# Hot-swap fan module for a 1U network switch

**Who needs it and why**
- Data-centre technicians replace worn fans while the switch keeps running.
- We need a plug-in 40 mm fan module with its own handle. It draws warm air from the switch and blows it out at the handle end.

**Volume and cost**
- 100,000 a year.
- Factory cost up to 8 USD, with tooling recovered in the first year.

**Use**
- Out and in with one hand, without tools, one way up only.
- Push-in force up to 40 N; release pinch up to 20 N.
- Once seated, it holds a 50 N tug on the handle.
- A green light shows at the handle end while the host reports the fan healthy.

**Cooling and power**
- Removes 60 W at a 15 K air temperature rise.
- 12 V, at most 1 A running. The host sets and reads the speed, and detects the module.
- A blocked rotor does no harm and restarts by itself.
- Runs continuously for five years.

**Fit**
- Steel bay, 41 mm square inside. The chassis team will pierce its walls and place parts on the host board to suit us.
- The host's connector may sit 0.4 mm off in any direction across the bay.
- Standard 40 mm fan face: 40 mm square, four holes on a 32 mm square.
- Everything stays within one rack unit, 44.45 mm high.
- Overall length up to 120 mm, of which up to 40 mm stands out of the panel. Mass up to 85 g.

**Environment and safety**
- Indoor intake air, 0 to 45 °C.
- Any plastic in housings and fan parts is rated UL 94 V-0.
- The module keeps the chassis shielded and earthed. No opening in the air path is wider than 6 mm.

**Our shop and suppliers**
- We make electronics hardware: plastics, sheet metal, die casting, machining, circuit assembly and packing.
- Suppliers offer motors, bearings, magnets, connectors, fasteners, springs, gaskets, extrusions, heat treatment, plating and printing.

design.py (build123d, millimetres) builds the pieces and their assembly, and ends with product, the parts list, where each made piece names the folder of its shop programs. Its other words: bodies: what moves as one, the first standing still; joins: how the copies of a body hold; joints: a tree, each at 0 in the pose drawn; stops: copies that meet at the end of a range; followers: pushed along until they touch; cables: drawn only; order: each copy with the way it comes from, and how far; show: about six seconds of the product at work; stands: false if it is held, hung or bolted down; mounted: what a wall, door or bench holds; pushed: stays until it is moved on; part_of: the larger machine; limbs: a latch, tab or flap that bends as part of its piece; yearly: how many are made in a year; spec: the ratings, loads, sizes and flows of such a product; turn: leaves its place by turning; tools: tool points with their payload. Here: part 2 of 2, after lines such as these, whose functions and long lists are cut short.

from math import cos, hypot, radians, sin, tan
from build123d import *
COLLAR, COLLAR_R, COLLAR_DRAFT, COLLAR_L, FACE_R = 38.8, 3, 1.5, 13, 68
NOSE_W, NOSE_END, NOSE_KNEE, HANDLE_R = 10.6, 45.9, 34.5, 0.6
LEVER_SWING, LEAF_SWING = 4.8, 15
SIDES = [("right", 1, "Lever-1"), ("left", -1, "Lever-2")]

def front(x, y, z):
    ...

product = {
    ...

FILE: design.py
    # Impeller and frame are moulded round their inserts, not pushed on
    "order": [
        # The finished rotor is balanced to G6.3 (0.06 g mm) in two planes, with putty in the hub's pockets and in the cup's mouth
        {"group": "rotor", "steps": [
            {"put": ["Shaft-1", "Rotor cup-1"]},
            {"put": ["Impeller-1"], "from": [0, 1, 0], "travel": 30},
            {"put": ["Magnet-1"], "from": [0, -1, 0], "travel": 30},
            {"put": ["Preload spring-1"], "from": [0, -1, 0], "travel": 30}]},
        {"group": "stator", "steps": [
            {"put": ["Stator-1"]},
            {"put": ["Driver board-1"], "from": [0, -1, 0], "travel": 10}]},
        {"group": "fan", "steps": [
            {"put": ["Bearing tube-1"]},
            {"put": ["Fan frame-1"], "from": [0, -1, 0], "travel": 40},
            {"put": ["Bearing outer ring-1", "Bearing inner ring-1"], "from": [0, -1, 0], "travel": 15},
            {"put": ["Bearing outer ring-2", "Bearing inner ring-2"], "from": [0, 1, 0], "travel": 20},
            {"put": ["@stator"], "from": [0, 1, 0], "travel": 30},
            {"put": ["@rotor"], "from": [0, 1, 0], "travel": 35},
            {"put": ["E-clip-1"], "path": [[-3.6, 0, 0], [0, -10, 0]]},
            {"put": ["Hub label-1"], "from": [0, -1, 0], "travel": 10}]},
        {"group": "holder", "steps": [
            {"put": ["Connector holder-1"]},
            {"put": ["Connector-1"], "from": [0, 1, 0], "travel": 15}]},
        {"put": ["Bezel-1"]},
        # Each lever's ears go in behind the lips, and come forward under them as its tip swings home
        *[{"put": [lever], "from": [way, 0, 0], "travel": 25, "turn": {"at": front(0, 0, COLLAR_L), "axis": [0, 0, way], "angle": 10}}
          for side, way, lever in SIDES],
        {"put": ["Shield-1"], "from": [0, 1, 0], "travel": 25},
        {"put": ["Spacer-1"], "from": [0, 1, 0], "travel": 15},
        {"put": ["@fan"], "from": [0, 1, 0], "travel": 30},
        {"put": ["@holder"], "from": [0, 1, 0], "travel": 20},
        {"put": ["Long screw-1", "Long screw-2", "Short screw-1"], "from": [0, 1, 0], "travel": 55},
        {"put": ["Light pipe-1"], "from": [0, 1, 0], "travel": 60},
        {"put": ["Label-1"], "from": [0, 0, 1], "travel": 10},
        {"put": ["Label-2"], "from": [1, 0, 0], "travel": 10},
    ],
    "show": [
        {"move": {"right pinch": LEVER_SWING, "left pinch": LEVER_SWING}, "seconds": 1},
        {"move": {"right pinch": 0, "left pinch": 0}, "seconds": 1},
        {"move": {"spin": 2160}, "seconds": 4, "steady": True},
    ],
    "part_of": "network switch", "stands": False, "mounted": ["Shield-1"],  # the bay holds it by fingers and barbs
    "spec": {
        "volts": 12, "watts": 6, "grams": 73,
        "loads": [*[{"joint": f"{side} pinch", "newtons": 20} for side, way, lever in SIDES],
                  {"on": "Bezel-1", "newtons": 50, "way": [0, -1, 0], "at": front(0, 0, NOSE_END)}],
        "mates": [["Fan frame-1", "fan 40"]],
        "swap": {"pull": [0, -1, 0], "grip": "Lever-1", "release": "right pinch", "tools": False},  # both levers are pinched
        "air": {"in": [0, 1, 0], "watts": 60, "rise": 15},
    },
}
